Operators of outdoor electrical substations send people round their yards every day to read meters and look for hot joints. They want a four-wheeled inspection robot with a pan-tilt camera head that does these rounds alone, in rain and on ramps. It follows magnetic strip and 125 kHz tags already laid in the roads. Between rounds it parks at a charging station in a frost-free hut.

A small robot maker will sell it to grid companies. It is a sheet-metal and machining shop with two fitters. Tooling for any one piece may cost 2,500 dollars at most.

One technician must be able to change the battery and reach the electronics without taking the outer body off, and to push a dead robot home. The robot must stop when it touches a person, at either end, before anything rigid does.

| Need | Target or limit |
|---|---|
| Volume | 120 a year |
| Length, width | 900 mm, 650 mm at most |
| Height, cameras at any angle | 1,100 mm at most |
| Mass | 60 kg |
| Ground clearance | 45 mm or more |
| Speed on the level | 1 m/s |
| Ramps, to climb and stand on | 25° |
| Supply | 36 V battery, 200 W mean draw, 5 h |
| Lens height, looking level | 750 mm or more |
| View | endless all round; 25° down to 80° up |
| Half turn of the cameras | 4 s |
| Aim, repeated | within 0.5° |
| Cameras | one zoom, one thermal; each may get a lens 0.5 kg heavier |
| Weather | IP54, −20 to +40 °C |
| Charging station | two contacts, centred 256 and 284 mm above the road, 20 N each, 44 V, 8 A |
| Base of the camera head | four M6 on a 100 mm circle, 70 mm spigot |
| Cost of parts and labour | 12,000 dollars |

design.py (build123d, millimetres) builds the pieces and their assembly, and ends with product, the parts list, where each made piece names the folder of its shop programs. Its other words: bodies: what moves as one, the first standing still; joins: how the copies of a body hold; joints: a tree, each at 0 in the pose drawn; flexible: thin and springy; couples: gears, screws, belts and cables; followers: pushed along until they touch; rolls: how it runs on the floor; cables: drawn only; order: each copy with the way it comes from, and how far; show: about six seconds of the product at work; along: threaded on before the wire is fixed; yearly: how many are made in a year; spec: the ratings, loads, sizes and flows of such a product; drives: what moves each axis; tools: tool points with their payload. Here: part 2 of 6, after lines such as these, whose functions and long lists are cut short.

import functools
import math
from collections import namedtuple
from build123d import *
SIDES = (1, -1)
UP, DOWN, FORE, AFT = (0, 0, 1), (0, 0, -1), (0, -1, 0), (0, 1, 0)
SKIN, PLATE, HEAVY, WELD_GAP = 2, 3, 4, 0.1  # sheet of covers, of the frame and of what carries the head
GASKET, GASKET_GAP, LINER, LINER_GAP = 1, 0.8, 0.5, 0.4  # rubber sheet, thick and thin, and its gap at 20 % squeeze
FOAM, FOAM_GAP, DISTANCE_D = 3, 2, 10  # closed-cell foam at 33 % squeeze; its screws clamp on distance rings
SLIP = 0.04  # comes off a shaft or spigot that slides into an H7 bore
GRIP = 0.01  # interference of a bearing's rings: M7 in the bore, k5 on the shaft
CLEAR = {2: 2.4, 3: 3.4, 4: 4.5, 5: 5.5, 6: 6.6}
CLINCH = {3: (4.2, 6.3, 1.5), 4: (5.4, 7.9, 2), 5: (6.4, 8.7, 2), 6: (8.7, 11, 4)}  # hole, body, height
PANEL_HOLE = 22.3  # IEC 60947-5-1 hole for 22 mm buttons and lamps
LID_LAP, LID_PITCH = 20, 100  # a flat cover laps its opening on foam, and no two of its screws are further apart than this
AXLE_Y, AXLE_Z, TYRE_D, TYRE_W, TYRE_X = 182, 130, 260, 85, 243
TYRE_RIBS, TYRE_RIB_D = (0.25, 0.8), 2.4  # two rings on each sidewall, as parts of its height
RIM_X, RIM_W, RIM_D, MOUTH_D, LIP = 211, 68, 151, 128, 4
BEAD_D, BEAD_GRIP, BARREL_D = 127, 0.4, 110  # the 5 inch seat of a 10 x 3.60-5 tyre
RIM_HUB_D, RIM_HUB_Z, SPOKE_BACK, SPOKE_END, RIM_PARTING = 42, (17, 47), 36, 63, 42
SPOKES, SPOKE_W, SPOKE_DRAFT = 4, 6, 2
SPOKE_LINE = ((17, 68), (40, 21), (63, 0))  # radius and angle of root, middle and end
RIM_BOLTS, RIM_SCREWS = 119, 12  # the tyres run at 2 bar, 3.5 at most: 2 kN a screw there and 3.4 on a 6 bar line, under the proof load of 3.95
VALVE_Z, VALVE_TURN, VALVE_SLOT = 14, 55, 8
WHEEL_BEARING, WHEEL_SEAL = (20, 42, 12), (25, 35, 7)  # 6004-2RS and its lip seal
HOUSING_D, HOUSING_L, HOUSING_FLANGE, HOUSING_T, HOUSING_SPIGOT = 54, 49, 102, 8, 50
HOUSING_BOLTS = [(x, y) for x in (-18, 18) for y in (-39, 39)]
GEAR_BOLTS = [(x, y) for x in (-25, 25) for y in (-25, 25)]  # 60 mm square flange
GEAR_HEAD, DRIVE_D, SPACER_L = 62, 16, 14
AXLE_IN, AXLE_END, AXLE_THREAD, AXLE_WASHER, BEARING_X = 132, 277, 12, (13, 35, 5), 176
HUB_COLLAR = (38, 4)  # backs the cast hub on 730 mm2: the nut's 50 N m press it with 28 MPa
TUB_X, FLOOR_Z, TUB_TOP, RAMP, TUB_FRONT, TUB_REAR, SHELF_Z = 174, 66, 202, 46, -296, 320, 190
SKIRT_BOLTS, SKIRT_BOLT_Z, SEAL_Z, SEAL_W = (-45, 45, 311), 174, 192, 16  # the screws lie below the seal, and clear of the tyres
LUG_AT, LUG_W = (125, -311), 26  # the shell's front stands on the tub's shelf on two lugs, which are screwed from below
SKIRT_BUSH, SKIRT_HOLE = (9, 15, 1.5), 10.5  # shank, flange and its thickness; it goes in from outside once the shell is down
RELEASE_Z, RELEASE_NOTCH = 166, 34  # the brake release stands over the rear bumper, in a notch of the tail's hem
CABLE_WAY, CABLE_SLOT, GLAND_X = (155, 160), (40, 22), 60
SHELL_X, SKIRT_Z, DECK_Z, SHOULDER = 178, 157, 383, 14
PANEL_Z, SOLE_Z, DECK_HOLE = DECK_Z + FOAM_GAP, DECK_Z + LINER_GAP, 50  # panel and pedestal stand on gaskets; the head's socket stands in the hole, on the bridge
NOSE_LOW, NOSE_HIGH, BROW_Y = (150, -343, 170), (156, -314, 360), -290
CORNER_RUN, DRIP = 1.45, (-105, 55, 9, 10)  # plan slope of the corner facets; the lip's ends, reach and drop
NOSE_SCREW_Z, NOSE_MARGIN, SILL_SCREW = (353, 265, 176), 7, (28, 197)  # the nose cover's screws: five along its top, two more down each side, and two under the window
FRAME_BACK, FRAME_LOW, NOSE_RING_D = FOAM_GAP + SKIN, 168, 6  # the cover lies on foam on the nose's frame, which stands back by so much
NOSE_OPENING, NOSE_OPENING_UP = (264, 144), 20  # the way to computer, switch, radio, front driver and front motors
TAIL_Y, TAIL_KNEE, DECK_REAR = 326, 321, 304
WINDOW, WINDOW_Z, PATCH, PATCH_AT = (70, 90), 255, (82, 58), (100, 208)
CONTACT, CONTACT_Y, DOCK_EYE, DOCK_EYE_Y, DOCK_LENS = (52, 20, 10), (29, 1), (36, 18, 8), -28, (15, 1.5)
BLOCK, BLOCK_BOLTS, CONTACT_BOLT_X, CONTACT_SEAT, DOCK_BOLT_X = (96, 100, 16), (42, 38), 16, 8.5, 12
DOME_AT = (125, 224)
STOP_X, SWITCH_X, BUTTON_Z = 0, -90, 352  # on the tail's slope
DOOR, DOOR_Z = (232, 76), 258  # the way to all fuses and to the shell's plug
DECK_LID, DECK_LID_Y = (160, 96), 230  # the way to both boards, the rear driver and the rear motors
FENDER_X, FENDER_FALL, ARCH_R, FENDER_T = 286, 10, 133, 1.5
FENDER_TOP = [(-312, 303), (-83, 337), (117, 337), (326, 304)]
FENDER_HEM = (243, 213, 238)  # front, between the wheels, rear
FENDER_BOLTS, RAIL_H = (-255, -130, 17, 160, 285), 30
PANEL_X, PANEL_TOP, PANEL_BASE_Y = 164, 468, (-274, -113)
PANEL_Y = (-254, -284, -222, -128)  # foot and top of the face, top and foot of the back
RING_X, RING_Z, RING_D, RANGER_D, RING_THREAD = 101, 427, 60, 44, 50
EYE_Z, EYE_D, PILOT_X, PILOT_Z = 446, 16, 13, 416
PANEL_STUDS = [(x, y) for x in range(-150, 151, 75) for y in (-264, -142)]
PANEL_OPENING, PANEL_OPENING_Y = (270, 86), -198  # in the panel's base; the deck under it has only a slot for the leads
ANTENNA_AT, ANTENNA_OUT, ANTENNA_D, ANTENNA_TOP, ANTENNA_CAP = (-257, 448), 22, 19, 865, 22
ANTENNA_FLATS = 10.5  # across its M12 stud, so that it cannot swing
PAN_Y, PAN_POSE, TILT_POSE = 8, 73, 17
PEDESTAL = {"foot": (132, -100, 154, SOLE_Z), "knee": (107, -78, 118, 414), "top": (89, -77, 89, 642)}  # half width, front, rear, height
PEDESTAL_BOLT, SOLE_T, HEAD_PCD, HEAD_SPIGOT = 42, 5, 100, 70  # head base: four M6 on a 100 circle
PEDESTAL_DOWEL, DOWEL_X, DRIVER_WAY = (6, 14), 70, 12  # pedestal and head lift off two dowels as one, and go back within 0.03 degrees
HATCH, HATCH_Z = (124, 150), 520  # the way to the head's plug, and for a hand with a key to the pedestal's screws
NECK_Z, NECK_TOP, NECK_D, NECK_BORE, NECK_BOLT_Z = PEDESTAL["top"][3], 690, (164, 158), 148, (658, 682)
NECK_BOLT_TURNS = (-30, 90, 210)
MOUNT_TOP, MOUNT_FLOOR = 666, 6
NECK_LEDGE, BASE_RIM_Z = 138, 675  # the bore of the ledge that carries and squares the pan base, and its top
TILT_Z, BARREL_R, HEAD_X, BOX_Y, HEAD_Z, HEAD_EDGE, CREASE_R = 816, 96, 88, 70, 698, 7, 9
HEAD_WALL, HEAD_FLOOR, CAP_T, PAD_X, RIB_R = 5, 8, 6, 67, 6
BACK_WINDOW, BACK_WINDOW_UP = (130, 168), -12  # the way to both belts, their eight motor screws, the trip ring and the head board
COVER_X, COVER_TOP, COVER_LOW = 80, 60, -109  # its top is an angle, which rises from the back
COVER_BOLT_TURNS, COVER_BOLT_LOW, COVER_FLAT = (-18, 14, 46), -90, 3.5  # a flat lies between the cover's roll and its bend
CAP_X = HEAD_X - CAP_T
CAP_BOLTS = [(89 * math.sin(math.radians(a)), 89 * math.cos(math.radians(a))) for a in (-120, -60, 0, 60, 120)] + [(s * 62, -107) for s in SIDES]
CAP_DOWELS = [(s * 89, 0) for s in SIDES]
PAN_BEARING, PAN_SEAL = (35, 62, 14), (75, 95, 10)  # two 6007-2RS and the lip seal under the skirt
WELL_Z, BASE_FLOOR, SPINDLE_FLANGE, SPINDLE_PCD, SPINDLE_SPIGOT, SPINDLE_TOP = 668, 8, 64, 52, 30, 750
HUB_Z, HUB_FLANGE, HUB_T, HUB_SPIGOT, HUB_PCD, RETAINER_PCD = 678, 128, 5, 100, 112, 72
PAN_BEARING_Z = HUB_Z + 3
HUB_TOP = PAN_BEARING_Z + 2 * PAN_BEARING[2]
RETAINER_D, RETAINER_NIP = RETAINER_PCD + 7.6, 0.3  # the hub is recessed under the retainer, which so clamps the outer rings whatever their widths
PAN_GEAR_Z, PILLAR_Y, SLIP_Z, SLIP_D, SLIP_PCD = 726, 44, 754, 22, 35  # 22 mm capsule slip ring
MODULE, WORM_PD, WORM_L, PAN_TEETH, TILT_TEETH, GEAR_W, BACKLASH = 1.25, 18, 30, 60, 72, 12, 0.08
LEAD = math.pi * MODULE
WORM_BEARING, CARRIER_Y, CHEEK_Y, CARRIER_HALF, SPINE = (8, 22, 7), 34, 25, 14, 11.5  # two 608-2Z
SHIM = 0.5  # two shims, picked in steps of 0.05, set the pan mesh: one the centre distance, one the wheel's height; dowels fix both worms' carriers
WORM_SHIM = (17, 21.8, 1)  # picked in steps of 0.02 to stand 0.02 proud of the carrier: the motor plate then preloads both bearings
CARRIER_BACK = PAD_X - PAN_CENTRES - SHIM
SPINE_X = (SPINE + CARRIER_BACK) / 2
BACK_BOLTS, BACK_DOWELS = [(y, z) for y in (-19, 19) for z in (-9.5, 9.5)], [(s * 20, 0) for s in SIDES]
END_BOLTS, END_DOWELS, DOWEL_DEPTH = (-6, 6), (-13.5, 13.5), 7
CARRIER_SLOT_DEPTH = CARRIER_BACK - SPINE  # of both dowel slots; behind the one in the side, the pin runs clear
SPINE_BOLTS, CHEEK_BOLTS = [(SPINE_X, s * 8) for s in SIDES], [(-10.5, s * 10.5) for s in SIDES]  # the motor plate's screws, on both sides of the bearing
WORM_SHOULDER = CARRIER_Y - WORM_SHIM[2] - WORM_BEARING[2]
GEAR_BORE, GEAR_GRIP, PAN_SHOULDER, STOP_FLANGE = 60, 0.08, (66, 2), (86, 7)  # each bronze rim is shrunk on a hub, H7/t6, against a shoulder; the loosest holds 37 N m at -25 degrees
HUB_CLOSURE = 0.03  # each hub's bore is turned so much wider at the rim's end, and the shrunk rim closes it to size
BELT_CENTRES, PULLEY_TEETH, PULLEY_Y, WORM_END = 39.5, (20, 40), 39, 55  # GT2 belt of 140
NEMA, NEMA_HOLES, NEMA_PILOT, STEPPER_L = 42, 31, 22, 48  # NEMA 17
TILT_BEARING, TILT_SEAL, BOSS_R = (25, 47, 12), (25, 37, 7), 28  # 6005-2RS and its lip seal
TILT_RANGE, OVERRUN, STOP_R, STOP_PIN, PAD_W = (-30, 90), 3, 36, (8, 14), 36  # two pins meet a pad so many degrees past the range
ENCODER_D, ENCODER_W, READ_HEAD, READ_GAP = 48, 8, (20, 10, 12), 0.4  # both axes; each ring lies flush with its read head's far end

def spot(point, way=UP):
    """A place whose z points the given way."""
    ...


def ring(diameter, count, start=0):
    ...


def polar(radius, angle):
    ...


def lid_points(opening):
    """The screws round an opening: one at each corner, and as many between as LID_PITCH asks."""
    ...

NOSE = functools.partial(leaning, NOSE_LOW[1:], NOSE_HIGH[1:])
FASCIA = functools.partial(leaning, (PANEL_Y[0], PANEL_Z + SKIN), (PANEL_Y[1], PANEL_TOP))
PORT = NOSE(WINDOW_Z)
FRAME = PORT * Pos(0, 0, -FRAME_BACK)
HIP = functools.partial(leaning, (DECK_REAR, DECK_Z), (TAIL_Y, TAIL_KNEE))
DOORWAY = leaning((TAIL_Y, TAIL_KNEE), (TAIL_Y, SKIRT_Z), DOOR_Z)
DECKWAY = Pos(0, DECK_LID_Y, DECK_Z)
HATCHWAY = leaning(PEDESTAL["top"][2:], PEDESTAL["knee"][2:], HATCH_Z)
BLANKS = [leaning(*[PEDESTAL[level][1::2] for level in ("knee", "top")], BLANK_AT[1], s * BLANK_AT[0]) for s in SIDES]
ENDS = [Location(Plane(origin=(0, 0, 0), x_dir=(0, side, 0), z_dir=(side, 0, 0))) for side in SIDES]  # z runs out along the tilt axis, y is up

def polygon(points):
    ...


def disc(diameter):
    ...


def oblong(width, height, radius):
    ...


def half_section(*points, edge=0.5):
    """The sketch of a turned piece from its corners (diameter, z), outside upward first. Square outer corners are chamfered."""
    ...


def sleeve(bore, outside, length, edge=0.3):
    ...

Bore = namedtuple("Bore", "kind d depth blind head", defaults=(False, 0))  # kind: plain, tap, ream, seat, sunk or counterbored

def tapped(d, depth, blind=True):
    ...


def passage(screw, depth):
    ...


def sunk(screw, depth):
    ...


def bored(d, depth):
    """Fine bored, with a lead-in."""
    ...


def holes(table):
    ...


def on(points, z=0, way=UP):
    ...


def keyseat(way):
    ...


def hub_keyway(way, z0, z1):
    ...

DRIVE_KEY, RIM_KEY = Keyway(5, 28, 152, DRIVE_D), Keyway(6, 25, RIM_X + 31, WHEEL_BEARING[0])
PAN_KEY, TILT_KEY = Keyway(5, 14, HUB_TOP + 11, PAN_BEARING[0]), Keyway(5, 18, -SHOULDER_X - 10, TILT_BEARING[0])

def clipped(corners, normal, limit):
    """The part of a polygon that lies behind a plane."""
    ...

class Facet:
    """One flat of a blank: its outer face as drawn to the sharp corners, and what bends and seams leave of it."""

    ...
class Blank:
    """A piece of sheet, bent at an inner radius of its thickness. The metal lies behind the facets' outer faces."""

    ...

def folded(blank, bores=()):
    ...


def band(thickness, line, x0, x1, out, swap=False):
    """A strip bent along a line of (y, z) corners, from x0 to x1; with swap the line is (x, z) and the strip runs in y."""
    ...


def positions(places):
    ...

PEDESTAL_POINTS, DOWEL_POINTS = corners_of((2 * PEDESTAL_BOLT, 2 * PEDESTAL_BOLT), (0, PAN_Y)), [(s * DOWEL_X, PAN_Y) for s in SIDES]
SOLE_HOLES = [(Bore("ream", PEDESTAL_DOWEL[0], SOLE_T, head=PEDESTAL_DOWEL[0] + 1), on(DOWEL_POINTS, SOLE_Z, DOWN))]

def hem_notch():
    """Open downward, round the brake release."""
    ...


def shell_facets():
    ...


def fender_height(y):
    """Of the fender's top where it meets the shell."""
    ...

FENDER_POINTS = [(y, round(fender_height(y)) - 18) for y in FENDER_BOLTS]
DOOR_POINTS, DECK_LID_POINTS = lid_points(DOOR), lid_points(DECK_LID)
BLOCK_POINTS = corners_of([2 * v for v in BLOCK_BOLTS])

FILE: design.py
def shell_blank():
    face = shell_facets()
    blank = Blank(SKIN, face["deck"])
    for s in SIDES:
        blank.flange(face["shoulder", s])
        blank.flange(face["side", s])
        blank.cut(SKIRT_HOLE, *[(s * SHELL_X, y, SKIRT_BOLT_Z) for y in SKIRT_BOLTS])
        blank.cut(CLEAR[4], *[(s * SHELL_X, y, z) for y, z in FENDER_POINTS])
        blank.cut(HOUSING_FLANGE + 4, *[(s * SHELL_X, end * AXLE_Y, AXLE_Z) for end in SIDES])
    blank.cut(CLEAR[6], *[(*p, DECK_Z) for p in PEDESTAL_POINTS])
    blank.cut(DECK_HOLE, (0, PAN_Y, DECK_Z))
    blank.cut(CLEAR[4], *[(*p, DECK_Z) for p in PANEL_STUDS])
    blank.cut(SlotOverall(*CABLE_SLOT).face(), (0, PANEL_OPENING_Y, DECK_Z))
    blank.cut(PANEL_HOLE, (*DOME_AT, DECK_Z))
    blank.cut(PEDESTAL_DOWEL[0] + 2, *[(*p, DECK_Z) for p in DOWEL_POINTS])
    blank.cut(oblong(*DECK_LID, 10), DECKWAY.position)
    blank.cut(CLINCH[4][0], *positions(DECKWAY * p for p in on(DECK_LID_POINTS)))
    return blank


def on_nose(x, z):
    """A point of the nose's face, from the middle of its window."""
    return x, (z - WINDOW_Z) * math.dist(NOSE_LOW[1:], NOSE_HIGH[1:]) / (NOSE_HIGH[2] - NOSE_LOW[2])


def nose_points():
    (low_x, _, low_z), (high_x, _, high_z), top = NOSE_LOW, NOSE_HIGH, NOSE_SCREW_Z[0]
    edge = {z: low_x + (high_x - low_x) * (z - low_z) / (high_z - low_z) - NOSE_MARGIN for z in NOSE_SCREW_Z}
    half = [(edge[top] / 2, top), *[(x, z) for z, x in edge.items()], SILL_SCREW]
    return [on_nose(0, top)] + [on_nose(s * x, z) for x, z in half for s in SIDES]


NOSE_POINTS = nose_points()


def nose_blank():
    """The frame under the nose cover, with the brow and both corners."""
    face = shell_facets()
    blank = Blank(SKIN, clipped(face["nose"], Vector(DOWN), -FRAME_LOW))
    for flat in (face["brow"], face["corner", 1], face["corner", -1]):
        blank.flange(flat)
    blank.butt(SKIN, blank.facets[1:2], only=blank.facets[2:4])
    blank.close(shell_blank())
    blank.cut(oblong(*NOSE_OPENING, 8), (FRAME * Pos(0, NOSE_OPENING_UP, 0)).position)
    blank.cut(CLINCH[3][0], *positions(FRAME * p for p in on(NOSE_POINTS)))
    return blank


def nose_cover_blank():
    """It carries the charging block, and ends in the drip lip."""
    (_, y, z), (x0, x1, reach, drop) = NOSE_LOW, DRIP
    blank = Blank(SKIN, [(s * p[0], *p[1:]) for s, p in ((-1, NOSE_LOW), (1, NOSE_LOW), (1, NOSE_HIGH), (-1, NOSE_HIGH))], FORE)
    blank.flange([(x0, y, z), (x1, y, z), (x1, y - reach, z - drop), (x0, y - reach, z - drop)])
    blank.cut(oblong(*WINDOW, 4), PORT.position)
    blank.cut(3, *positions(PORT * p for p in on(BLOCK_POINTS)))
    blank.cut(CLEAR[3], *positions(PORT * p for p in on(NOSE_POINTS)))
    return blank


def tail_blank():
    blank = Blank(SKIN, shell_facets()["tail"])
    blank.flange(shell_facets()["hip"])
    blank.close(shell_blank())
    blank.cut(PANEL_HOLE, *positions(HIP(BUTTON_Z, x) for x in (STOP_X, SWITCH_X)))
    blank.cut(oblong(*DOOR, 10), DOORWAY.position)
    blank.cut(CLINCH[4][0], *positions(DOORWAY * Pos(*p, 0) for p in DOOR_POINTS))
    blank.cut(hem_notch(), (0, TAIL_Y, RELEASE_Z - RELEASE_NOTCH))
    return blank


def fender_blank(side):
    """The outer face with its two arches; front, three top facets and rear fold in from it and are welded at the corners."""
    (front, _), (rear, _), rise = FENDER_TOP[0], FENDER_TOP[-1], math.tan(math.radians(FENDER_FALL))
    hem = [(rear, FENDER_HEM[2]), (AXLE_Y, FENDER_HEM[2]), (AXLE_Y, FENDER_HEM[1]), (-AXLE_Y, FENDER_HEM[1]), (-AXLE_Y, FENDER_HEM[0]), (front, FENDER_HEM[0])]
    outer = lambda y, z: Vector(side * FENDER_X, y, z)
    inner = lambda y, z, x=SHELL_X: Vector(side * x, y, z + (FENDER_X - x) * rise * ((y, z) in FENDER_TOP))
    blank = Blank(FENDER_T, [outer(*p) for p in FENDER_TOP + hem], (side, 0, 0))
    line, corner = [hem[-1], *FENDER_TOP, hem[0]], Facet(shell_facets()["corner", side])

    def onto_corner(a, b):
        """Where the line from a to b meets the shell's corner facet."""
        return a + (b - a) * ((corner.normal.dot(corner.drawn[0] - a) + 1.2) / corner.normal.dot(b - a))

    low, high = (onto_corner(outer(*p), inner(*p)) for p in line[:2])
    blank.flange([outer(*line[0]), outer(*line[1]), high, low])
    blank.flange([outer(*line[1]), outer(*line[2]), inner(*line[2]), onto_corner(inner(*line[1]), inner(*line[2])), high])
    for a, b in zip(line[2:], line[3:]):
        blank.flange([outer(*a), outer(*b), inner(*b), inner(*a)])
    nose, first, middle, last, tail = blank.facets[1:]
    blank.butt(FENDER_T, [first, last], only=[nose, middle, tail])
    blank.stop((side * SHELL_X, 0, 0), (-side, 0, 0), only=[middle, last])
    first.corners = [p + Vector(side * 0.4, 0, -0.4 * rise) * (abs(p.X) < SHELL_X + 0.1) for p in first.corners]
    blank.cut(2 * ARCH_R, *[outer(end * AXLE_Y, AXLE_Z) for end in SIDES])
    return blank


def make_shell():
    return folded(shell_blank())


def make_nose():
    return folded(nose_blank())


def make_nose_cover():
    return folded(nose_cover_blank())


def make_nose_gasket():
    """Its sill is cut back between the corner screws, to keep the foam's push on the cover low"""
    (low_x, _, low_z), (high_x, _, high_z), sill = NOSE_LOW, NOSE_HIGH, SILL_SCREW[1] - NOSE_MARGIN
    half = [(NOSE_OPENING[0] / 2, sill), (NOSE_OPENING[0] / 2, low_z + 1), (low_x, low_z + 1), (high_x, high_z)]
    with BuildPart() as part:
        with BuildSketch():
            Polygon(*[on_nose(x, z) for x, z in half], *[on_nose(-x, z) for x, z in half[::-1]], align=None)
            with Locations((0, NOSE_OPENING_UP)):
                RectangleRounded(*NOSE_OPENING, 8, mode=Mode.SUBTRACT)
            with Locations(NOSE_POINTS):
                Circle(NOSE_RING_D / 2, mode=Mode.SUBTRACT)
        extrude(amount=FOAM)
    return part.part


def make_nose_lug():
    """Its origin is its screw; its front edge is welded to the nose's frame"""
    weld = NOSE(SHELF_Z + 2 * PLATE).position.Y + FRAME_BACK + SKIN + WELD_GAP - LUG_AT[1]
    with BuildPart() as part:
        with BuildSketch() as plan:
            with Locations((0, weld)):
                Rectangle(LUG_W, 10 - weld, align=(Align.CENTER, Align.MIN))
            fillet(plan.vertices().group_by(Axis.Y)[-1], 5)
            Circle(CLINCH[5][0] / 2, mode=Mode.SUBTRACT)
        extrude(amount=PLATE)
    return part.part


def make_tail():
    return folded(tail_blank())


def make_fender_left():
    return folded(fender_blank(1))


def make_fender_right():
    return folded(fender_blank(-1))


def fender_strip(thickness, hole_d):
    line = [(y, fender_height(y) - FENDER_T - 0.5) for y in (FENDER_BOLTS[0] - 20, FENDER_TOP[1][0], FENDER_TOP[2][0], FENDER_BOLTS[-1] + 20)]
    with BuildPart() as part:
        with BuildSketch():
            Polygon(*[(y, z - RAIL_H) for y, z in line], *line[::-1], align=None)
            with Locations(FENDER_POINTS):
                Circle(hole_d / 2, mode=Mode.SUBTRACT)
        extrude(amount=thickness)
    return part.part


def make_fender_rail():
    """Welded under the fender's inner edge; it takes the screws from inside the shell"""
    return fender_strip(SKIN, CLINCH[4][0])


def make_fender_gasket():
    return fender_strip(FOAM, DISTANCE_D)


def make_rating_plate():
    with BuildPart() as part:
        extrude(oblong(*PATCH, 2), amount=1)
    return part.part


CONTACT_POINTS = [(s * CONTACT_BOLT_X, y) for y in CONTACT_Y for s in SIDES]
DOCK_POINTS = [(s * DOCK_BOLT_X, 0) for s in SIDES]
BLOCK_POCKETS = [(CONTACT[0] + 0.2, CONTACT[1] + 0.2, y, CONTACT_SEAT) for y in CONTACT_Y] + [(DOCK_EYE[0] + 0.2, DOCK_EYE[1] + 0.2, DOCK_EYE_Y, DOCK_EYE[2] - 1)]
BLOCK_HOLES = [(passage(3, BLOCK[2]), on(BLOCK_POINTS)), (passage(4, BLOCK[2] - CONTACT_SEAT), on(CONTACT_POINTS, -CONTACT_SEAT)),
               (passage(3, BLOCK[2] - DOCK_EYE[2] + 1), on([(x, DOCK_EYE_Y) for x, _ in DOCK_POINTS], 1 - DOCK_EYE[2])),
               (Bore("plain", 6, BLOCK[2] - DOCK_EYE[2] + 1), on([(0, DOCK_EYE_Y)], 1 - DOCK_EYE[2]))]
CONTACT_HOLES = [(tapped(4, 5.5), on([(s * CONTACT_BOLT_X, 0) for s in SIDES], 0, DOWN))]


def make_charging_block():
    with BuildPart() as part:
        extrude(oblong(*BLOCK[:2], 5), amount=-BLOCK[2])
        for width, height, y, depth in BLOCK_POCKETS:
            extrude(oblong(width, height, 3.5).moved(Pos(0, y)), amount=-depth, mode=Mode.SUBTRACT)
        add(holes(BLOCK_HOLES), mode=Mode.SUBTRACT)
    return part.part


def make_port_gasket():
    with BuildPart() as part:
        with BuildSketch():
            RectangleRounded(*BLOCK[:2], 5)
            RectangleRounded(*WINDOW, 4, mode=Mode.SUBTRACT)
            with Locations(BLOCK_POINTS):
                Circle(CLEAR[3] / 2, mode=Mode.SUBTRACT)
        extrude(amount=GASKET)
    return part.part


def make_charging_contact():
    with BuildPart() as part:
        extrude(oblong(*CONTACT[:2], 3.5), amount=CONTACT[2])
        add(holes(CONTACT_HOLES), mode=Mode.SUBTRACT)
    return part.part


# ---------------------------------------------------------------- sensor panel

PANEL_LINE = list(zip(PANEL_Y, (PANEL_Z + SKIN, PANEL_TOP, PANEL_TOP, PANEL_Z + SKIN)))


def panel_blank():
    blank = band(SKIN, PANEL_LINE, -PANEL_X, PANEL_X, UP)
    blank.stop((0, 0, PANEL_Z + SKIN), DOWN)
    blank.cut(RING_THREAD + 0.3, *positions(FASCIA(RING_Z, s * RING_X) for s in SIDES))
    blank.cut(12.2, FASCIA(EYE_Z).position)
    blank.cut(5.1, *positions(FASCIA(PILOT_Z, s * PILOT_X) for s in SIDES))
    return blank


def cheek_blank(side):
    """Heavy, for a knock on the antenna."""
    blank = Blank(HEAVY, [(side * PANEL_X, y, z) for y, z in PANEL_LINE], (side, 0, 0))
    blank.close(panel_blank())
    if side < 0:
        blank.cut((disc(12.2) & Face.make_rect(ANTENNA_FLATS + 0.1, 13)).face(), (-PANEL_X, *ANTENNA_AT))
    return blank


def make_panel():
    return folded(panel_blank())


def make_cheek_left():
    return folded(cheek_blank(1))


def make_cheek_right():
    return folded(cheek_blank(-1))


def panel_sole(thickness, stud_hole):
    with BuildPart() as part:
        with BuildSketch():
            with Locations((0, sum(PANEL_BASE_Y) / 2)):
                RectangleRounded(2 * PANEL_X, PANEL_BASE_Y[1] - PANEL_BASE_Y[0], 2)
            with Locations((0, PANEL_OPENING_Y)):
                RectangleRounded(*PANEL_OPENING, 10, mode=Mode.SUBTRACT)
            with Locations(PANEL_STUDS):
                Circle(stud_hole / 2, mode=Mode.SUBTRACT)
        extrude(amount=thickness)
    return part.part


def make_panel_base():
    return panel_sole(SKIN, 4)


def make_panel_gasket():
    return panel_sole(FOAM, DISTANCE_D)


RING_T, RING_L = 3, 14
RING_RELIEF = (RING_THREAD - 2.2, -4.5, -1.5)  # diameter, from, to


def make_ranger_bezel():
    """M50 x 1.5 behind the flange."""
    root, z0, z1 = RING_RELIEF
    with BuildPart() as part:
        revolve(half_section((RING_THREAD - 2, -RING_L), (RING_THREAD, 1 - RING_L), (RING_THREAD, z0), (root, z0), (root, z1), (RING_THREAD, z1), (RING_THREAD, 0), (RING_D, 0),
                             (RING_D, RING_T), (RANGER_D, RING_T), (RANGER_D, -RING_L), edge=0.3), Axis.Z)
    return part.part


# ---------------------------------------------------------------- pedestal

def pedestal_ring(level):
    x, front, rear, z = PEDESTAL[level]
    return [(-x, front, z), (x, front, z), (x, rear, z), (-x, rear, z)]


def wall_blank(k):
    """A wall with its flared foot: 0 the front, 1 the left, 2 the back, 3 the right."""
    foot, knee, top = ([ring_[k], ring_[(k + 1) % 4]] for ring_ in map(pedestal_ring, PEDESTAL))
    blank = Blank(SKIN, knee + top[::-1])
    blank.flange(foot + knee[::-1])
    blank.stop((0, 0, SOLE_Z), DOWN)
    if k % 2 == 0:
        blank.butt(SKIN, wall_blank(1).facets + wall_blank(3).facets)
    if k == 0:
        blank.cut(CLINCH[3][0], *positions(BLANKS))
    if k == 2:
        blank.cut(oblong(*HATCH, 10), HATCHWAY.position)
        blank.cut(CLINCH[4][0], *positions(HATCHWAY * Pos(*p, 0) for p in HATCH_POINTS))
    return blank


HATCH_POINTS = lid_points(HATCH)
HEAD_POINTS = ring(HEAD_PCD, 4)


def crown_blank():
    blank = Blank(HEAVY, pedestal_ring("top"), UP)
    blank.butt(SKIN, [wall_blank(k).facets[0] for k in range(4)])
    blank.cut(HEAD_SPIGOT + 0.2, (0, PAN_Y, NECK_Z))
    blank.cut(CLINCH[6][0], *[(x, y + PAN_Y, NECK_Z) for x, y in HEAD_POINTS])
    blank.cut(DRIVER_WAY, *[(*p, NECK_Z) for p in PEDESTAL_POINTS])  # the driver's way to the bolts below
    return blank


def sole_blank():
    blank = Blank(SOLE_T, pedestal_ring("foot"), DOWN)
    blank.butt(SKIN, [wall_blank(k).facets[1] for k in range(4)])
    blank.cut(CLEAR[6], *[(*p, SOLE_Z) for p in PEDESTAL_POINTS])
    blank.cut(DECK_HOLE, (0, PAN_Y, SOLE_Z))
    return blank


def make_pedestal_front():
    return folded(wall_blank(0))


def make_pedestal_left():
    return folded(wall_blank(1))


def make_pedestal_back():
    return folded(wall_blank(2))


def make_pedestal_right():
    return folded(wall_blank(3))


def make_pedestal_top():
    return folded(crown_blank())


def make_pedestal_base():
    return folded(sole_blank(), SOLE_HOLES)


def make_pedestal_gasket():
    half, front, rear, _ = PEDESTAL["foot"]
    with BuildPart() as part:
        with BuildSketch():
            with Locations((0, (front + rear) / 2)):
                RectangleRounded(2 * (half - SKIN), rear - front - 2 * SKIN, 2)
            with Locations((0, PAN_Y)):
                Circle(DECK_HOLE / 2, mode=Mode.SUBTRACT)
            with Locations(PEDESTAL_POINTS + DOWEL_POINTS):
                Circle(CLEAR[6] / 2, mode=Mode.SUBTRACT)
        extrude(amount=LINER)
    return part.part


def lid(opening, gasket=False):
    """A flat cover for an opening, or its foam gasket, which holds a distance ring at each screw"""
    with BuildPart() as part:
        with BuildSketch():
            RectangleRounded(*[size + 2 * LID_LAP for size in opening], 10)
            if gasket:
                RectangleRounded(*opening, 10, mode=Mode.SUBTRACT)
            with Locations(lid_points(opening)):
                Circle((DISTANCE_D if gasket else CLEAR[4]) / 2, mode=Mode.SUBTRACT)
        extrude(amount=FOAM if gasket else SKIN)
    return part.part


def make_hatch():
    return lid(HATCH)


def make_hatch_gasket():
    return lid(HATCH, gasket=True)


def make_door():
    return lid(DOOR)


def make_door_gasket():
    return lid(DOOR, gasket=True)


def make_deck_lid():
    return lid(DECK_LID)


def make_deck_lid_gasket():
    return lid(DECK_LID, gasket=True)


# ---------------------------------------------------------------- wheels

WHEEL_HOUSING_HOLES = [(passage(6, HOUSING_T), on(HOUSING_BOLTS, HOUSING_T)), (passage(5, HOUSING_T), on(GEAR_BOLTS, HOUSING_T))]
OUTER_BEARING_X = BEARING_X + WHEEL_BEARING[2] + SPACER_L
HUB_X = [RIM_X + z for z in RIM_HUB_Z]
AXLE_COLLAR_X = BEARING_X - 4
AXLE_RELIEF = (AXLE_THREAD - 2.6, HUB_X[1] - 2, HUB_X[1] + 2)
RIM_POINTS = ring(RIM_BOLTS, RIM_SCREWS, VALVE_TURN + 180 / RIM_SCREWS)
RIM_HOLES = [(tapped(4, 14), on(RIM_POINTS, 0, DOWN))]


def make_wheel_housing():
    seat, floor = WHEEL_BEARING[1] - GRIP, OUTER_BEARING_X + WHEEL_BEARING[2] - TUB_X
    with BuildPart() as part:
        revolve(half_section((HOUSING_SPIGOT, -2.5), (HOUSING_SPIGOT, 0), (HOUSING_FLANGE, 0), (HOUSING_FLANGE, HOUSING_T), (HOUSING_D, HOUSING_T), (HOUSING_D, HOUSING_L),
                             (WHEEL_SEAL[1], HOUSING_L), (WHEEL_SEAL[1], floor), (seat, floor), (seat, -2.5)), Axis.Z)
        add(holes(WHEEL_HOUSING_HOLES), mode=Mode.SUBTRACT)
    return part.part


def make_axle():
    """Its z is the distance from the robot's middle. M12 at the outer end; quenched and tempered, so that the thread's neck bears the nut."""
    seat, tight, (root, z0, z1), drive = WHEEL_BEARING[0], WHEEL_BEARING[0] + GRIP, AXLE_RELIEF, DRIVE_D - SLIP
    with BuildPart() as part:
        revolve(half_section((0, AXLE_IN), (drive, AXLE_IN), (drive, AXLE_COLLAR_X), (25, AXLE_COLLAR_X), (25, BEARING_X), (tight, BEARING_X), (tight, HUB_X[0] - 10),
                             (seat - SLIP, HUB_X[0] - 9), (seat - SLIP, z0 - 0.5), (seat - 1, z0), (root, z0), (root, z1), (AXLE_THREAD, z1),
                             (AXLE_THREAD, AXLE_END - 1.3), (root, AXLE_END), (0, AXLE_END)), Axis.Z)
        add([keyseat(DRIVE_KEY), keyseat(RIM_KEY)], mode=Mode.SUBTRACT)
    return part.part


def make_axle_spacer():
    with BuildPart() as part:
        revolve(sleeve(WHEEL_BEARING[0] + 0.1, WHEEL_SEAL[0], SPACER_L), Axis.Z)
    return part.part

def make_hub_spacer():
    """The lip seal runs on its neck, and its collar backs the rim's hub"""
    bore, (collar, thickness) = WHEEL_BEARING[0] + 0.1, HUB_COLLAR
    with BuildPart() as part:
        revolve(half_section((WHEEL_SEAL[0], 0), (WHEEL_SEAL[0], SPACER_L - thickness), (collar, SPACER_L - thickness), (collar, SPACER_L), (bore, SPACER_L), (bore, 0), edge=0.3), Axis.Z)
    return part.part


def rim_window(rise):
    """The opening between two spokes, so far above or below the parting."""
    grow = abs(rise) * math.tan(math.radians(SPOKE_DRAFT))
    with BuildSketch(mode=Mode.PRIVATE) as window:
        Circle(BARREL_D / 2 - 1 + grow)
        Circle(RIM_HUB_D / 2 + 1 - grow, mode=Mode.SUBTRACT)
        with PolarLocations(0, SPOKES):
            SlotArc(Edge.make_three_point_arc(*[polar(*p) for p in SPOKE_LINE]), SPOKE_W + 1 - 2 * grow, mode=Mode.SUBTRACT)
    face = min(window.faces(), key=lambda f: (f.center() - Vector(polar(40, 65))).length)
    return face.fillet_2d(3, face.vertices()).moved(Pos(0, 0, RIM_PARTING + rise))


def rim_windows(below, above):
    halves = [Solid.make_loft([rim_window(0).outer_wire(), rim_window(rise).outer_wire()], ruled=True) for rise in (-below, above)]
    return [half.rotate(Axis.Z, 360 * k / SPOKES) for half in halves for k in range(SPOKES)]


def rim_section():
    (z0, z1), bore = RIM_HUB_Z, WHEEL_BEARING[0]
    return half_section((BEAD_D, 0), (BEAD_D, RIM_W - LIP), (RIM_D, RIM_W - LIP), (RIM_D, RIM_W), (MOUTH_D, RIM_W), (BARREL_D + 2, SPOKE_END), (RIM_HUB_D - 6, z1), (bore, z1),
                        (bore, z0), (RIM_HUB_D, z0), (RIM_HUB_D + 2, SPOKE_BACK), (BARREL_D - 1.4, SPOKE_BACK), (BARREL_D + 1, 0), edge=0.6)


def valve_notch():
    """Through the barrel at its inner end, seen along the axle"""
    return Face.make_rect(30, VALVE_SLOT).moved(Rot(0, 0, VALVE_TURN) * Pos(RIM_BOLTS / 2, 0))


def make_rim():
    """Four swept spokes, dished to the hub. Tyre and tube slide on from the inner end, the valve in its notch, and a ring holds them."""
    with BuildPart() as part:
        revolve(rim_section(), Axis.Z)
        add(rim_windows(RIM_PARTING - SPOKE_BACK + 1, RIM_W - RIM_PARTING), mode=Mode.SUBTRACT)
        extrude(valve_notch(), amount=VALVE_Z + VALVE_SLOT / 2, dir=UP, mode=Mode.SUBTRACT)
        add([hub_keyway(RIM_KEY, *RIM_HUB_Z), *holes(RIM_HOLES)], mode=Mode.SUBTRACT)
    return part.part


def make_rim_ring():
    with BuildPart() as part:
        with BuildSketch():
            Circle(RIM_D / 2)
            Circle(BARREL_D / 2 - 2, mode=Mode.SUBTRACT)
            with Locations(RIM_POINTS):
                Circle(CLEAR[4] / 2, mode=Mode.SUBTRACT)
        extrude(amount=LIP)
    return part.part


def tyre_room():
    """The section of the air's room between rim and carcass."""
    bead, side, crown, seat = BEAD_D / 2, TYRE_W / 2, TYRE_D / 2, (RIM_W - LIP) / 2
    with BuildSketch(mode=Mode.PRIVATE) as room:
        with BuildLine():
            Line((crown - 8, 0), (crown - 8, 8))
            ThreePointArc((crown - 8, 8), (crown - 24, side - 7), (bead + 10, seat - 7))
            Polyline((bead + 10, seat - 7), (bead, seat - 8), (bead, 0))
            mirror(about=Plane.XZ)
        make_face()
    return room.face()


def make_inner_tube():
    with BuildPart() as part:
        with BuildSketch(Plane.XZ):
            add(tyre_room())
            offset(amount=-1.2, mode=Mode.SUBTRACT)
        revolve(axis=Axis.Z)
    return part.part


def make_tyre():
    """Its origin is the middle of the wheel."""
    bead, lip, side, crown, seat = (BEAD_D - BEAD_GRIP) / 2, RIM_D / 2 + 0.5, TYRE_W / 2, TYRE_D / 2, (RIM_W - LIP) / 2
    with BuildPart() as part:
        with BuildSketch(Plane.XZ):
            with BuildLine():
                Polyline((bead, 0), (bead, seat), (lip, seat), (lip + 2, seat + 4))
                wall = ThreePointArc((lip + 2, seat + 4), (crown - 30, side), (crown - 10, side - 6))
                ThreePointArc((crown - 10, side - 6), (crown - 5, side - 10.5), (crown - 2.5, side - 17))
                RadiusArc((crown - 2.5, side - 17), (crown, 0), 130)
                mirror(about=Plane.XZ)
            make_face()
            with Locations([((wall @ k).X, s * (wall @ k).Y) for k in TYRE_RIBS for s in SIDES]):
                Circle(TYRE_RIB_D / 2)
            add(tyre_room(), mode=Mode.SUBTRACT)
            with Locations((BEAD_D / 2, 0)):
                Rectangle(1, 2 * (seat - 8), mode=Mode.SUBTRACT)
            for across in (-24, -12, 0, 12, 24):
                with Locations((crown - across ** 2 / 260, across)):
                    Rectangle(6, 2.5, mode=Mode.SUBTRACT)
        revolve(axis=Axis.Z)
    return part.part


# ---------------------------------------------------------------- neck and pan joint

def radial(diameter, z):
    return [spot((*polar(diameter / 2, a), z), (*polar(1, a), 0)) for a in NECK_BOLT_TURNS]


def neck_diameter(z):
    return NECK_D[0] + (NECK_D[1] - NECK_D[0]) * (z - NECK_Z) / (NECK_TOP - NECK_Z)


NECK_SCREWS = [at for z in NECK_BOLT_Z for at in radial(neck_diameter(z) - 0.8, z - NECK_Z)]
NECK_HOLES = [(sunk(4, 9)._replace(head=10.2), [at * Pos(0, 0, 0.6) for at in NECK_SCREWS])]
MOUNT_HOLES = [(passage(6, MOUNT_FLOOR), on(HEAD_POINTS, MOUNT_FLOOR)), (tapped(4, 8, False), radial(NECK_BORE, NECK_BOLT_Z[0] - NECK_Z)),
               (Bore("plain", DRIVER_WAY, MOUNT_FLOOR), on([(x, y - PAN_Y) for x, y in PEDESTAL_POINTS], MOUNT_FLOOR))]
SPINDLE_POINTS = ring(SPINDLE_PCD, 4, 45)
BASE_HOLES = [(passage(5, BASE_FLOOR), on(SPINDLE_POINTS)), (tapped(4, 12), radial(NECK_BORE, NECK_BOLT_Z[1] - WELL_Z))]
SPINDLE_HOLES = [(tapped(5, 8, False), on(SPINDLE_POINTS, WELL_Z, DOWN))]
HUB_POINTS, RETAINER_POINTS, PILLAR_POINTS = ring(HUB_PCD, 4, 45), ring(RETAINER_PCD, 3, 60), [(0, s * PILLAR_Y) for s in SIDES]
HUB_HOLES = [(sunk(5, HUB_T), on(HUB_POINTS, -HUB_T, DOWN)), (tapped(3, 7), on(RETAINER_POINTS, HUB_TOP - HEAD_Z)), (tapped(4, 8), on(PILLAR_POINTS, HUB_TOP - HEAD_Z))]
PAN_NUT_Z = PAN_GEAR_Z + GEAR_W / 2
PAN_ENCODER_D, PAN_ENCODER_Z = 30, SPINDLE_TOP - ENCODER_W
SPINDLE_RELIEF = (PAN_BEARING[0] - 2.2, PAN_NUT_Z - 3, PAN_NUT_Z - 0.5)
SLIP_STUB_Z = SLIP_Z + SKIN - 30
NECK_GROOVE = (NECK_BORE - 3, NECK_TOP - WELL_Z - 4.7, NECK_TOP - WELL_Z - 2)  # squeezes an O-ring of 2 by 25 %


def make_head_mount():
    """Bolted to the pedestal; the neck drops over it"""
    outside, top = NECK_BORE - 0.2, MOUNT_TOP - NECK_Z
    with BuildPart() as part:
        revolve(half_section((HEAD_SPIGOT, -3), (HEAD_SPIGOT, 0), (outside, 0), (outside, top), (outside - 14, top), (outside - 14, MOUNT_FLOOR),
                             (HEAD_SPIGOT - 8, MOUNT_FLOOR), (HEAD_SPIGOT - 8, -3), edge=0.8), Axis.Z)
        add(holes(MOUNT_HOLES), mode=Mode.SUBTRACT)
    return part.part


def make_neck():
    """The pan base stands on its ledge; the upper screws only keep it there."""
    top, high, low = NECK_TOP - NECK_Z, BASE_RIM_Z - NECK_Z, MOUNT_TOP + 1 - NECK_Z
    with BuildPart() as part:
        revolve(half_section((NECK_D[0], 0), (NECK_D[1], top), (NECK_BORE, top), (NECK_BORE, high), (NECK_LEDGE, high), (NECK_LEDGE, low), (NECK_BORE, low), (NECK_BORE, 0), edge=0.8), Axis.Z)
        add(holes(NECK_HOLES), mode=Mode.SUBTRACT)
    return part.part


def make_pan_base():
    """Closes the neck. The spindle stands in its well, and the lip seal lies round the hub"""
    rim, top, outside, (root, z0, z1) = BASE_RIM_Z - WELL_Z, NECK_TOP - WELL_Z, NECK_BORE - 0.2, NECK_GROOVE
    with BuildPart() as part:
        revolve(half_section((88, -BASE_FLOOR), (88, rim), (outside, rim), (outside, z0), (root, z0), (root, z1), (outside, z1), (outside, top), (PAN_SEAL[1], top),
                             (PAN_SEAL[1], top - PAN_SEAL[2]), (PAN_SEAL[0] + 4, top - PAN_SEAL[2]), (PAN_SEAL[0] + 4, 0), (SPINDLE_SPIGOT, 0), (SPINDLE_SPIGOT, -BASE_FLOOR), edge=0.8), Axis.Z)
        add(holes(BASE_HOLES), mode=Mode.SUBTRACT)
    return part.part


def make_pan_spindle():
    """Fixed and hollow; its z is the height above the road. M35 x 1.5 for the locknut"""
    seat, spigot, (root, z0, z1) = PAN_BEARING[0], SPINDLE_SPIGOT - SLIP, SPINDLE_RELIEF
    with BuildPart() as part:
        revolve(half_section((spigot, WELL_Z - 6), (spigot, WELL_Z), (SPINDLE_FLANGE, WELL_Z), (SPINDLE_FLANGE, WELL_Z + 8), (42, WELL_Z + 8), (42, PAN_BEARING_Z),
                             (seat + GRIP, PAN_BEARING_Z), (seat + GRIP, HUB_TOP), (seat - SLIP, HUB_TOP + 1), (seat - SLIP, z0), (root, z0), (root, z1), (seat, z1), (seat, PAN_ENCODER_Z - 1), (seat - 2, PAN_ENCODER_Z), (PAN_ENCODER_D - SLIP, PAN_ENCODER_Z),
                             (PAN_ENCODER_D - SLIP, SPINDLE_TOP), (SLIP_D + 2, SPINDLE_TOP), (SLIP_D + 2, SLIP_STUB_Z - 2), (16, SLIP_STUB_Z - 2), (16, WELL_Z - 6)), Axis.Z)
        add([keyseat(PAN_KEY), *holes(SPINDLE_HOLES)], mode=Mode.SUBTRACT)
    return part.part


def make_pan_hub():
    """Holds both pan bearings in one bore; its flange is the dark skirt under the housing."""
    low, seat, top, spigot = HUB_Z - HEAD_Z, PAN_BEARING_Z - HEAD_Z, HUB_TOP - HEAD_Z, HUB_SPIGOT - SLIP
    with BuildPart() as part:
        revolve(half_section((PAN_SEAL[0], low), (PAN_SEAL[0], -HUB_T), (HUB_FLANGE, -HUB_T), (HUB_FLANGE, 0), (spigot, 0), (spigot, top), (RETAINER_D + 0.4, top),
                             (RETAINER_D + 0.4, top - RETAINER_NIP), (PAN_BEARING[1] - GRIP, top - RETAINER_NIP), (PAN_BEARING[1] - GRIP, seat), (PAN_BEARING[1] - 6, seat), (PAN_BEARING[1] - 6, low), edge=0.6), Axis.Z)
        add(holes(HUB_HOLES), mode=Mode.SUBTRACT)
    return part.part


def make_bearing_retainer():
    with BuildPart() as part:
        with BuildSketch():
            Circle(RETAINER_D / 2)
            Circle(PAN_BEARING[1] / 2 - 3, mode=Mode.SUBTRACT)
            with Locations(RETAINER_POINTS):
                Circle(CLEAR[3] / 2, mode=Mode.SUBTRACT)
        extrude(amount=SKIN)
    return part.part


SLIP_POINTS = ring(SLIP_PCD, 3)
READER_POINTS = [(s * 6, ENCODER_D / 2 + READ_GAP + READ_HEAD[1] / 2) for s in SIDES]  # of an encoder's read head, from the shaft's axis


def make_slip_ring_plate():
    with BuildPart() as part:
        with BuildSketch():
            Rectangle(46, HUB_SPIGOT)
            Circle(HUB_SPIGOT / 2 - 0.5, mode=Mode.INTERSECT)
            Circle(SLIP_D / 2 + 0.2, mode=Mode.SUBTRACT)
            with Locations(PILLAR_POINTS):
                Circle(CLEAR[4] / 2, mode=Mode.SUBTRACT)
            with Locations(SLIP_POINTS):
                Circle(CLINCH[3][0] / 2, mode=Mode.SUBTRACT)
            with Locations([(x, s * y) for x, y in READER_POINTS for s in SIDES]):
                SlotCenterToCenter(1.2, CLEAR[3], rotation=90, mode=Mode.SUBTRACT)
        extrude(amount=SKIN)
    return part.part


# ---------------------------------------------------------------- worm drives

def gap_outline(teeth, z):
    """The gap on +x of a worm wheel, z from the middle of its face: what the worm's thread sweeps out as it rolls past."""
    pitch, worm, flank, screw = MODULE * teeth / 2, WORM_PD / 2, math.tan(math.radians(20)), LEAD / (2 * math.pi)

    def touch(side, reach):
        """Where the thread, so far from the worm's axis, touches the wheel."""
        r = math.hypot(reach, z)
        across = side * (LEAD / 4 + BACKLASH / 2 - (r - worm) * flank) + screw * math.atan2(z, reach)
        along_pitch = (reach - worm) / (side * flank * reach / r + screw * z / r ** 2)
        return Vector(pitch + worm - reach, along_pitch, z).rotate(Axis.Z, math.degrees((across - along_pitch) / pitch))

    root, tip = math.sqrt((worm + 1.5 * MODULE) ** 2 - z * z), worm - 1.5 * MODULE
    rise, fall = ([touch(side, reach) for reach in (root, (root + tip) / 2, tip)] for side in SIDES)
    return Wire([Edge.make_three_point_arc(*rise), Edge.make_line(rise[2], fall[2]), Edge.make_three_point_arc(*fall[::-1]), Edge.make_line(fall[0], rise[0])])


def worm_wheel(teeth):
    """Throated, so that the worm touches along a line: 140 MPa at the rated torque and 200 at the peak, where CuSn12 bears 425 (DIN 3996). It runs in PAO gear grease."""
    gap = Solid.make_loft([gap_outline(teeth, k * (GEAR_W / 4 + 0.1)) for k in range(-2, 3)])
    with BuildPart() as part:
        revolve(sleeve(GEAR_BORE, MODULE * (teeth + 2.6), GEAR_W, 0).moved(Pos(0, 0, -GEAR_W / 2)), Axis.Z)
        Torus((MODULE * teeth + WORM_PD) / 2, WORM_PD / 2 - MODULE, mode=Mode.SUBTRACT)
        with PolarLocations(0, teeth):
            add(gap, mode=Mode.SUBTRACT, clean=False)
    return part.part


def make_pan_wheel():
    return worm_wheel(PAN_TEETH)


def make_tilt_wheel():
    return worm_wheel(TILT_TEETH)


PAN_HUB_NOSE = 43
PAN_WHEEL_HUB = (PAN_BEARING[0], PAN_HUB_NOSE, PAN_GEAR_Z - HUB_TOP - SHIM, PAN_SHOULDER)  # bore, nose, its reach from the wheel's middle, shoulder
TILT_WHEEL_HUB = (TILT_BEARING[0], 31.5, CARRIER_HALF, STOP_FLANGE)
STOP_LEAN = math.degrees(math.asin((PAD_W + STOP_PIN[0]) / 2 / STOP_R))  # from the pad's middle to a pin that touches it
STOP_POINTS = [polar(STOP_R, 180 + end + s * (STOP_LEAN + OVERRUN)) for s, end in zip(SIDES, TILT_RANGE[::-1])]
STOP_HOLES = [(Bore("ream", STOP_PIN[0], STOP_FLANGE[1]), on(STOP_POINTS, -GEAR_W / 2 - STOP_FLANGE[1], DOWN))]


def hub_section(bore, nose, reach, shoulder):
    """The hub of a worm wheel, z from the middle of its face. Its nose reaches down to a bearing's inner ring."""
    seat, half, under = GEAR_BORE + GEAR_GRIP, GEAR_W / 2, -GEAR_W / 2 - shoulder[1]
    neck = [(nose, 1 - reach), (bore + 14, 1 - reach), (bore + 14, under)] if 1 - reach < under else [(nose, under)]
    return half_section((nose, -reach), *neck, (shoulder[0], under), (shoulder[0], -half), (seat, -half), (seat, half), (bore + HUB_CLOSURE, half), (bore, -reach))


def wheel_hub(sizes, keyway, bores=()):
    """Its key is only 5 wide, since a deeper keyseat would cut into the hollow shaft."""
    with BuildPart() as part:
        revolve(hub_section(*sizes), Axis.Z)
        add([hub_keyway(keyway, -sizes[2], GEAR_W / 2), *holes(bores)], mode=Mode.SUBTRACT)
    return part.part


def make_pan_wheel_hub():
    return wheel_hub(PAN_WHEEL_HUB, PAN_KEY)


def make_tilt_wheel_hub():
    return wheel_hub(TILT_WHEEL_HUB, TILT_KEY, STOP_HOLES)


WORM_OD, WORM_ROOT, WORM_NECK, WORM_JOURNAL = WORM_PD + 2 * MODULE, WORM_PD - 2.5 * MODULE, 12, WORM_BEARING[0] + GRIP / 2
WORM_TIP = LEAD / 2 - 2.5 * MODULE * math.tan(math.radians(20))  # width of the groove's floor
WORM_FLAT = (PULLEY_Y + 0.5, PULLEY_Y + 7.5, 0.5)  # from, to, depth


def worm_section():
    journal, stub, near = WORM_JOURNAL, WORM_BEARING[0] - SLIP, WORM_SHOULDER
    return half_section((0, -CHEEK_Y - 7), (journal, -CHEEK_Y - 7), (journal, -CHEEK_Y), (WORM_NECK, -CHEEK_Y), (WORM_NECK, -WORM_L / 2), (WORM_OD, -WORM_L / 2), (WORM_OD, WORM_L / 2),
                        (WORM_NECK, WORM_L / 2), (WORM_NECK, near), (journal, near), (journal, CARRIER_Y + 1), (stub, CARRIER_Y + 2), (stub, WORM_END), (0, WORM_END), edge=0.4)


def make_worm():
    """One right-hand start with a lead angle of 4 degrees, so that it locks itself. A groove lies on +x at z = 0."""
    flare = WORM_TIP / 2 + (2.25 * MODULE + 0.3) * math.tan(math.radians(20))
    groove = polygon([(WORM_ROOT / 2, 0, -WORM_TIP / 2), (WORM_OD / 2 + 0.3, 0, -flare), (WORM_OD / 2 + 0.3, 0, flare), (WORM_ROOT / 2, 0, WORM_TIP / 2)])
    turn = Solid.sweep(groove, Wire([Edge.make_helix(LEAD, LEAD, WORM_PD / 2)]), is_frenet=True)
    with BuildPart() as part:
        revolve(worm_section().rotate(Axis.Z, 90), Axis.Z)
        for k in range(-5, 5):
            add(turn.moved(Pos(0, 0, k * LEAD)), mode=Mode.SUBTRACT, clean=False)
        with Locations((WORM_BEARING[0] / 2 - WORM_FLAT[2], 0, WORM_FLAT[0])):
            Box(2, 10, WORM_FLAT[1] - WORM_FLAT[0], align=(Align.MIN, Align.CENTER, Align.MIN), mode=Mode.SUBTRACT)
    return part.part


CARRIER_HOLES = [(passage(4, CARRIER_BACK - SPINE), [spot((CARRIER_BACK, y, z), (1, 0, 0)) for y, z in BACK_BOLTS]),
                 (passage(4, 2 * CARRIER_HALF), on([(SPINE_X, y) for y in END_BOLTS], CARRIER_HALF)),
                 (Bore("ream", 4, 2 * CARRIER_HALF), on([(SPINE_X, END_DOWELS[0])], CARRIER_HALF)),
                 (Bore("plain", CLEAR[4], 2 * CARRIER_HALF - CARRIER_SLOT_DEPTH, True), on([(SPINE_X, END_DOWELS[1])], -CARRIER_HALF, DOWN)),
                 (Bore("ream", 4, CARRIER_BACK - SPINE), [spot((CARRIER_BACK, y, z), (1, 0, 0)) for y, z in BACK_DOWELS[:1]]),
                 *[(bore, [spot((x, CARRIER_Y, z), AFT) for x, z in bolts]) for bore, bolts in ((tapped(3, 7), SPINE_BOLTS), (tapped(3, CARRIER_Y - CHEEK_Y, False), CHEEK_BOLTS))]]
CARRIER_SEAT = CHEEK_Y + WORM_BEARING[2]
CARRIER_BORES = [(bore, [spot((0, CARRIER_Y, 0), AFT)]) for bore in (Bore("plain", 18, 2 * CARRIER_Y), bored(WORM_BEARING[1] - GRIP, CARRIER_Y + CARRIER_SEAT))]


def carrier_slots():
    """For the second dowel in the back, and for the second in the side"""
    back, side = Plane.YZ.offset(CARRIER_BACK), Plane(origin=(SPINE_X, 0, CARRIER_HALF), x_dir=AFT, z_dir=UP)
    return [dowel_slot(dowels).moved(face.location) for face, dowels in ((back, BACK_DOWELS), (side, [(y, 0) for y in END_DOWELS]))]


def make_worm_carrier():
    """The worm lies along y, the wheel comes from -x. It is screwed and dowelled by its back for pan, and by its side for tilt."""
    with BuildPart() as part:
        with BuildSketch():
            Polygon((-CARRIER_HALF, -CARRIER_Y), (CARRIER_BACK, -CARRIER_Y), (CARRIER_BACK, CARRIER_Y), (-CARRIER_HALF, CARRIER_Y),
                    (-CARRIER_HALF, CHEEK_Y), (SPINE, CHEEK_Y), (SPINE, -CHEEK_Y), (-CARRIER_HALF, -CHEEK_Y), align=None)
        extrude(amount=CARRIER_HALF, both=True)
        add(holes(CARRIER_BORES + CARRIER_HOLES), mode=Mode.SUBTRACT)
        extrude(carrier_slots(), amount=-CARRIER_SLOT_DEPTH, mode=Mode.SUBTRACT)
    return part.part


def make_carrier_shim():
    with BuildPart() as part:
        with BuildSketch():
            RectangleRounded(50, 2 * CARRIER_HALF, 3)
            with Locations(BACK_BOLTS + BACK_DOWELS):
                Circle(CLEAR[4] / 2, mode=Mode.SUBTRACT)
        extrude(amount=SHIM)
    return part.part


def make_wheel_shim():
    """Between the upper pan bearing and the wheel's hub; it brings the wheel's throat level with the worm."""
    return make_ring(PAN_BEARING[0] + 0.2, PAN_HUB_NOSE, SHIM)


def make_worm_shim():
    return make_ring(*WORM_SHIM)


def make_motor_plate():
    """Clamps the worm's bearings through their shim; the motor slides in slots to tighten the belt."""
    with BuildPart() as part:
        with BuildSketch() as plan:
            with Locations((0, -BELT_CENTRES)):
                Rectangle(NEMA, NEMA)
            with Locations((-CARRIER_HALF - 2, CARRIER_HALF + 2)):
                Rectangle(CARRIER_HALF + 2 + CARRIER_BACK, 2 * CARRIER_HALF + 8, align=(Align.MIN, Align.MAX))
            fillet(plan.vertices().filter_by(lambda v: abs(v.Y + BELT_CENTRES) > NEMA / 2 + 1 or v.Y < -NEMA), 3)
            Circle(9, mode=Mode.SUBTRACT)
            with Locations(SPINE_BOLTS + CHEEK_BOLTS):
                Circle(CLEAR[3] / 2, mode=Mode.SUBTRACT)
            with Locations((0, -BELT_CENTRES)):
                SlotCenterToCenter(2, NEMA_PILOT + 0.4, rotation=90, mode=Mode.SUBTRACT)
                with GridLocations(NEMA_HOLES, NEMA_HOLES, 2, 2):
                    SlotCenterToCenter(2, CLEAR[3], rotation=90, mode=Mode.SUBTRACT)
        extrude(amount=PLATE)
    return part.part


# ---------------------------------------------------------------- head housing and tilt joint

def head_outline(wall=0, floor=0):
    """A barrel on a box, seen along the tilt axis, which is the origin."""
    r, y, low, edge = BARREL_R - wall, BOX_Y - wall, HEAD_Z - TILT_Z + floor, HEAD_EDGE
    crease = -math.sqrt(r * r - y * y)
    box = Wire.make_polygon([(-y, crease), (-y, low + edge), (edge - y, low), (y - edge, low), (y, low + edge), (y, crease)], close=False)
    outline = Face(Wire([*box.edges(), Edge.make_three_point_arc((y, crease), (0, r), (-y, crease))]))
    return outline.fillet_2d(CREASE_R + wall, outline.vertices().group_by(Axis.Y)[-1])


def head_room():
    """The inside, with a rib for each screw and dowel of the caps."""
    room = head_outline(HEAD_WALL, HEAD_FLOOR).cut(*[disc(2 * RIB_R).moved(Pos(*p)) for p in CAP_BOLTS + CAP_DOWELS]).face()
    return room.fillet_2d(3, [v for v in room.vertices() if min(math.dist((v.X, v.Y), p) for p in CAP_BOLTS + CAP_DOWELS) < RIB_R + 0.01])


COVER_R, COVER_BOLT_X = BARREL_R + FOAM_GAP + 0.2, (COVER_X + BACK_WINDOW[0] / 2) / 2
BARREL_SCREWS = [spot((*polar(BARREL_R, turn), s * COVER_BOLT_X), (*polar(1, turn), 0)) for s in SIDES for turn in COVER_BOLT_TURNS]
BOX_SCREWS = [spot((BOX_Y, COVER_BOLT_LOW, s * COVER_BOLT_X), (1, 0, 0)) for s in SIDES]
COVER_SCREWS = BARREL_SCREWS + BOX_SCREWS
HEAD_HOLES = [(bore, [end * at for at in on(points, CAP_X)]) for end in ENDS for bore, points in ((tapped(4, 12), CAP_BOLTS), (Bore("ream", 4, 8, True), CAP_DOWELS))]
HEAD_HOLES += [(tapped(4, HEAD_WALL + 0.2, False), [ENDS[0] * at for at in COVER_SCREWS])]
FLOOR_HOLES = [(bored(HUB_SPIGOT, HEAD_FLOOR), on([(0, 0)], HEAD_Z - TILT_Z, DOWN)), (tapped(5, HEAD_FLOOR, False), on(HUB_POINTS, HEAD_Z - TILT_Z, DOWN))]


def back_window():
    return oblong(*BACK_WINDOW, 10).moved(Location(Plane(origin=(0, BARREL_R, BACK_WINDOW_UP), x_dir=(1, 0, 0), z_dir=AFT)))


def make_head_housing():
    with BuildPart() as part:
        extrude(head_outline().moved(ENDS[0]), amount=CAP_X, both=True)
        extrude(head_room().moved(ENDS[0]), amount=CAP_X, both=True, mode=Mode.SUBTRACT)
        extrude(back_window(), amount=BARREL_R / 2, dir=FORE, mode=Mode.SUBTRACT)
        add(holes(HEAD_HOLES + FLOOR_HOLES), mode=Mode.SUBTRACT)
    return part.part
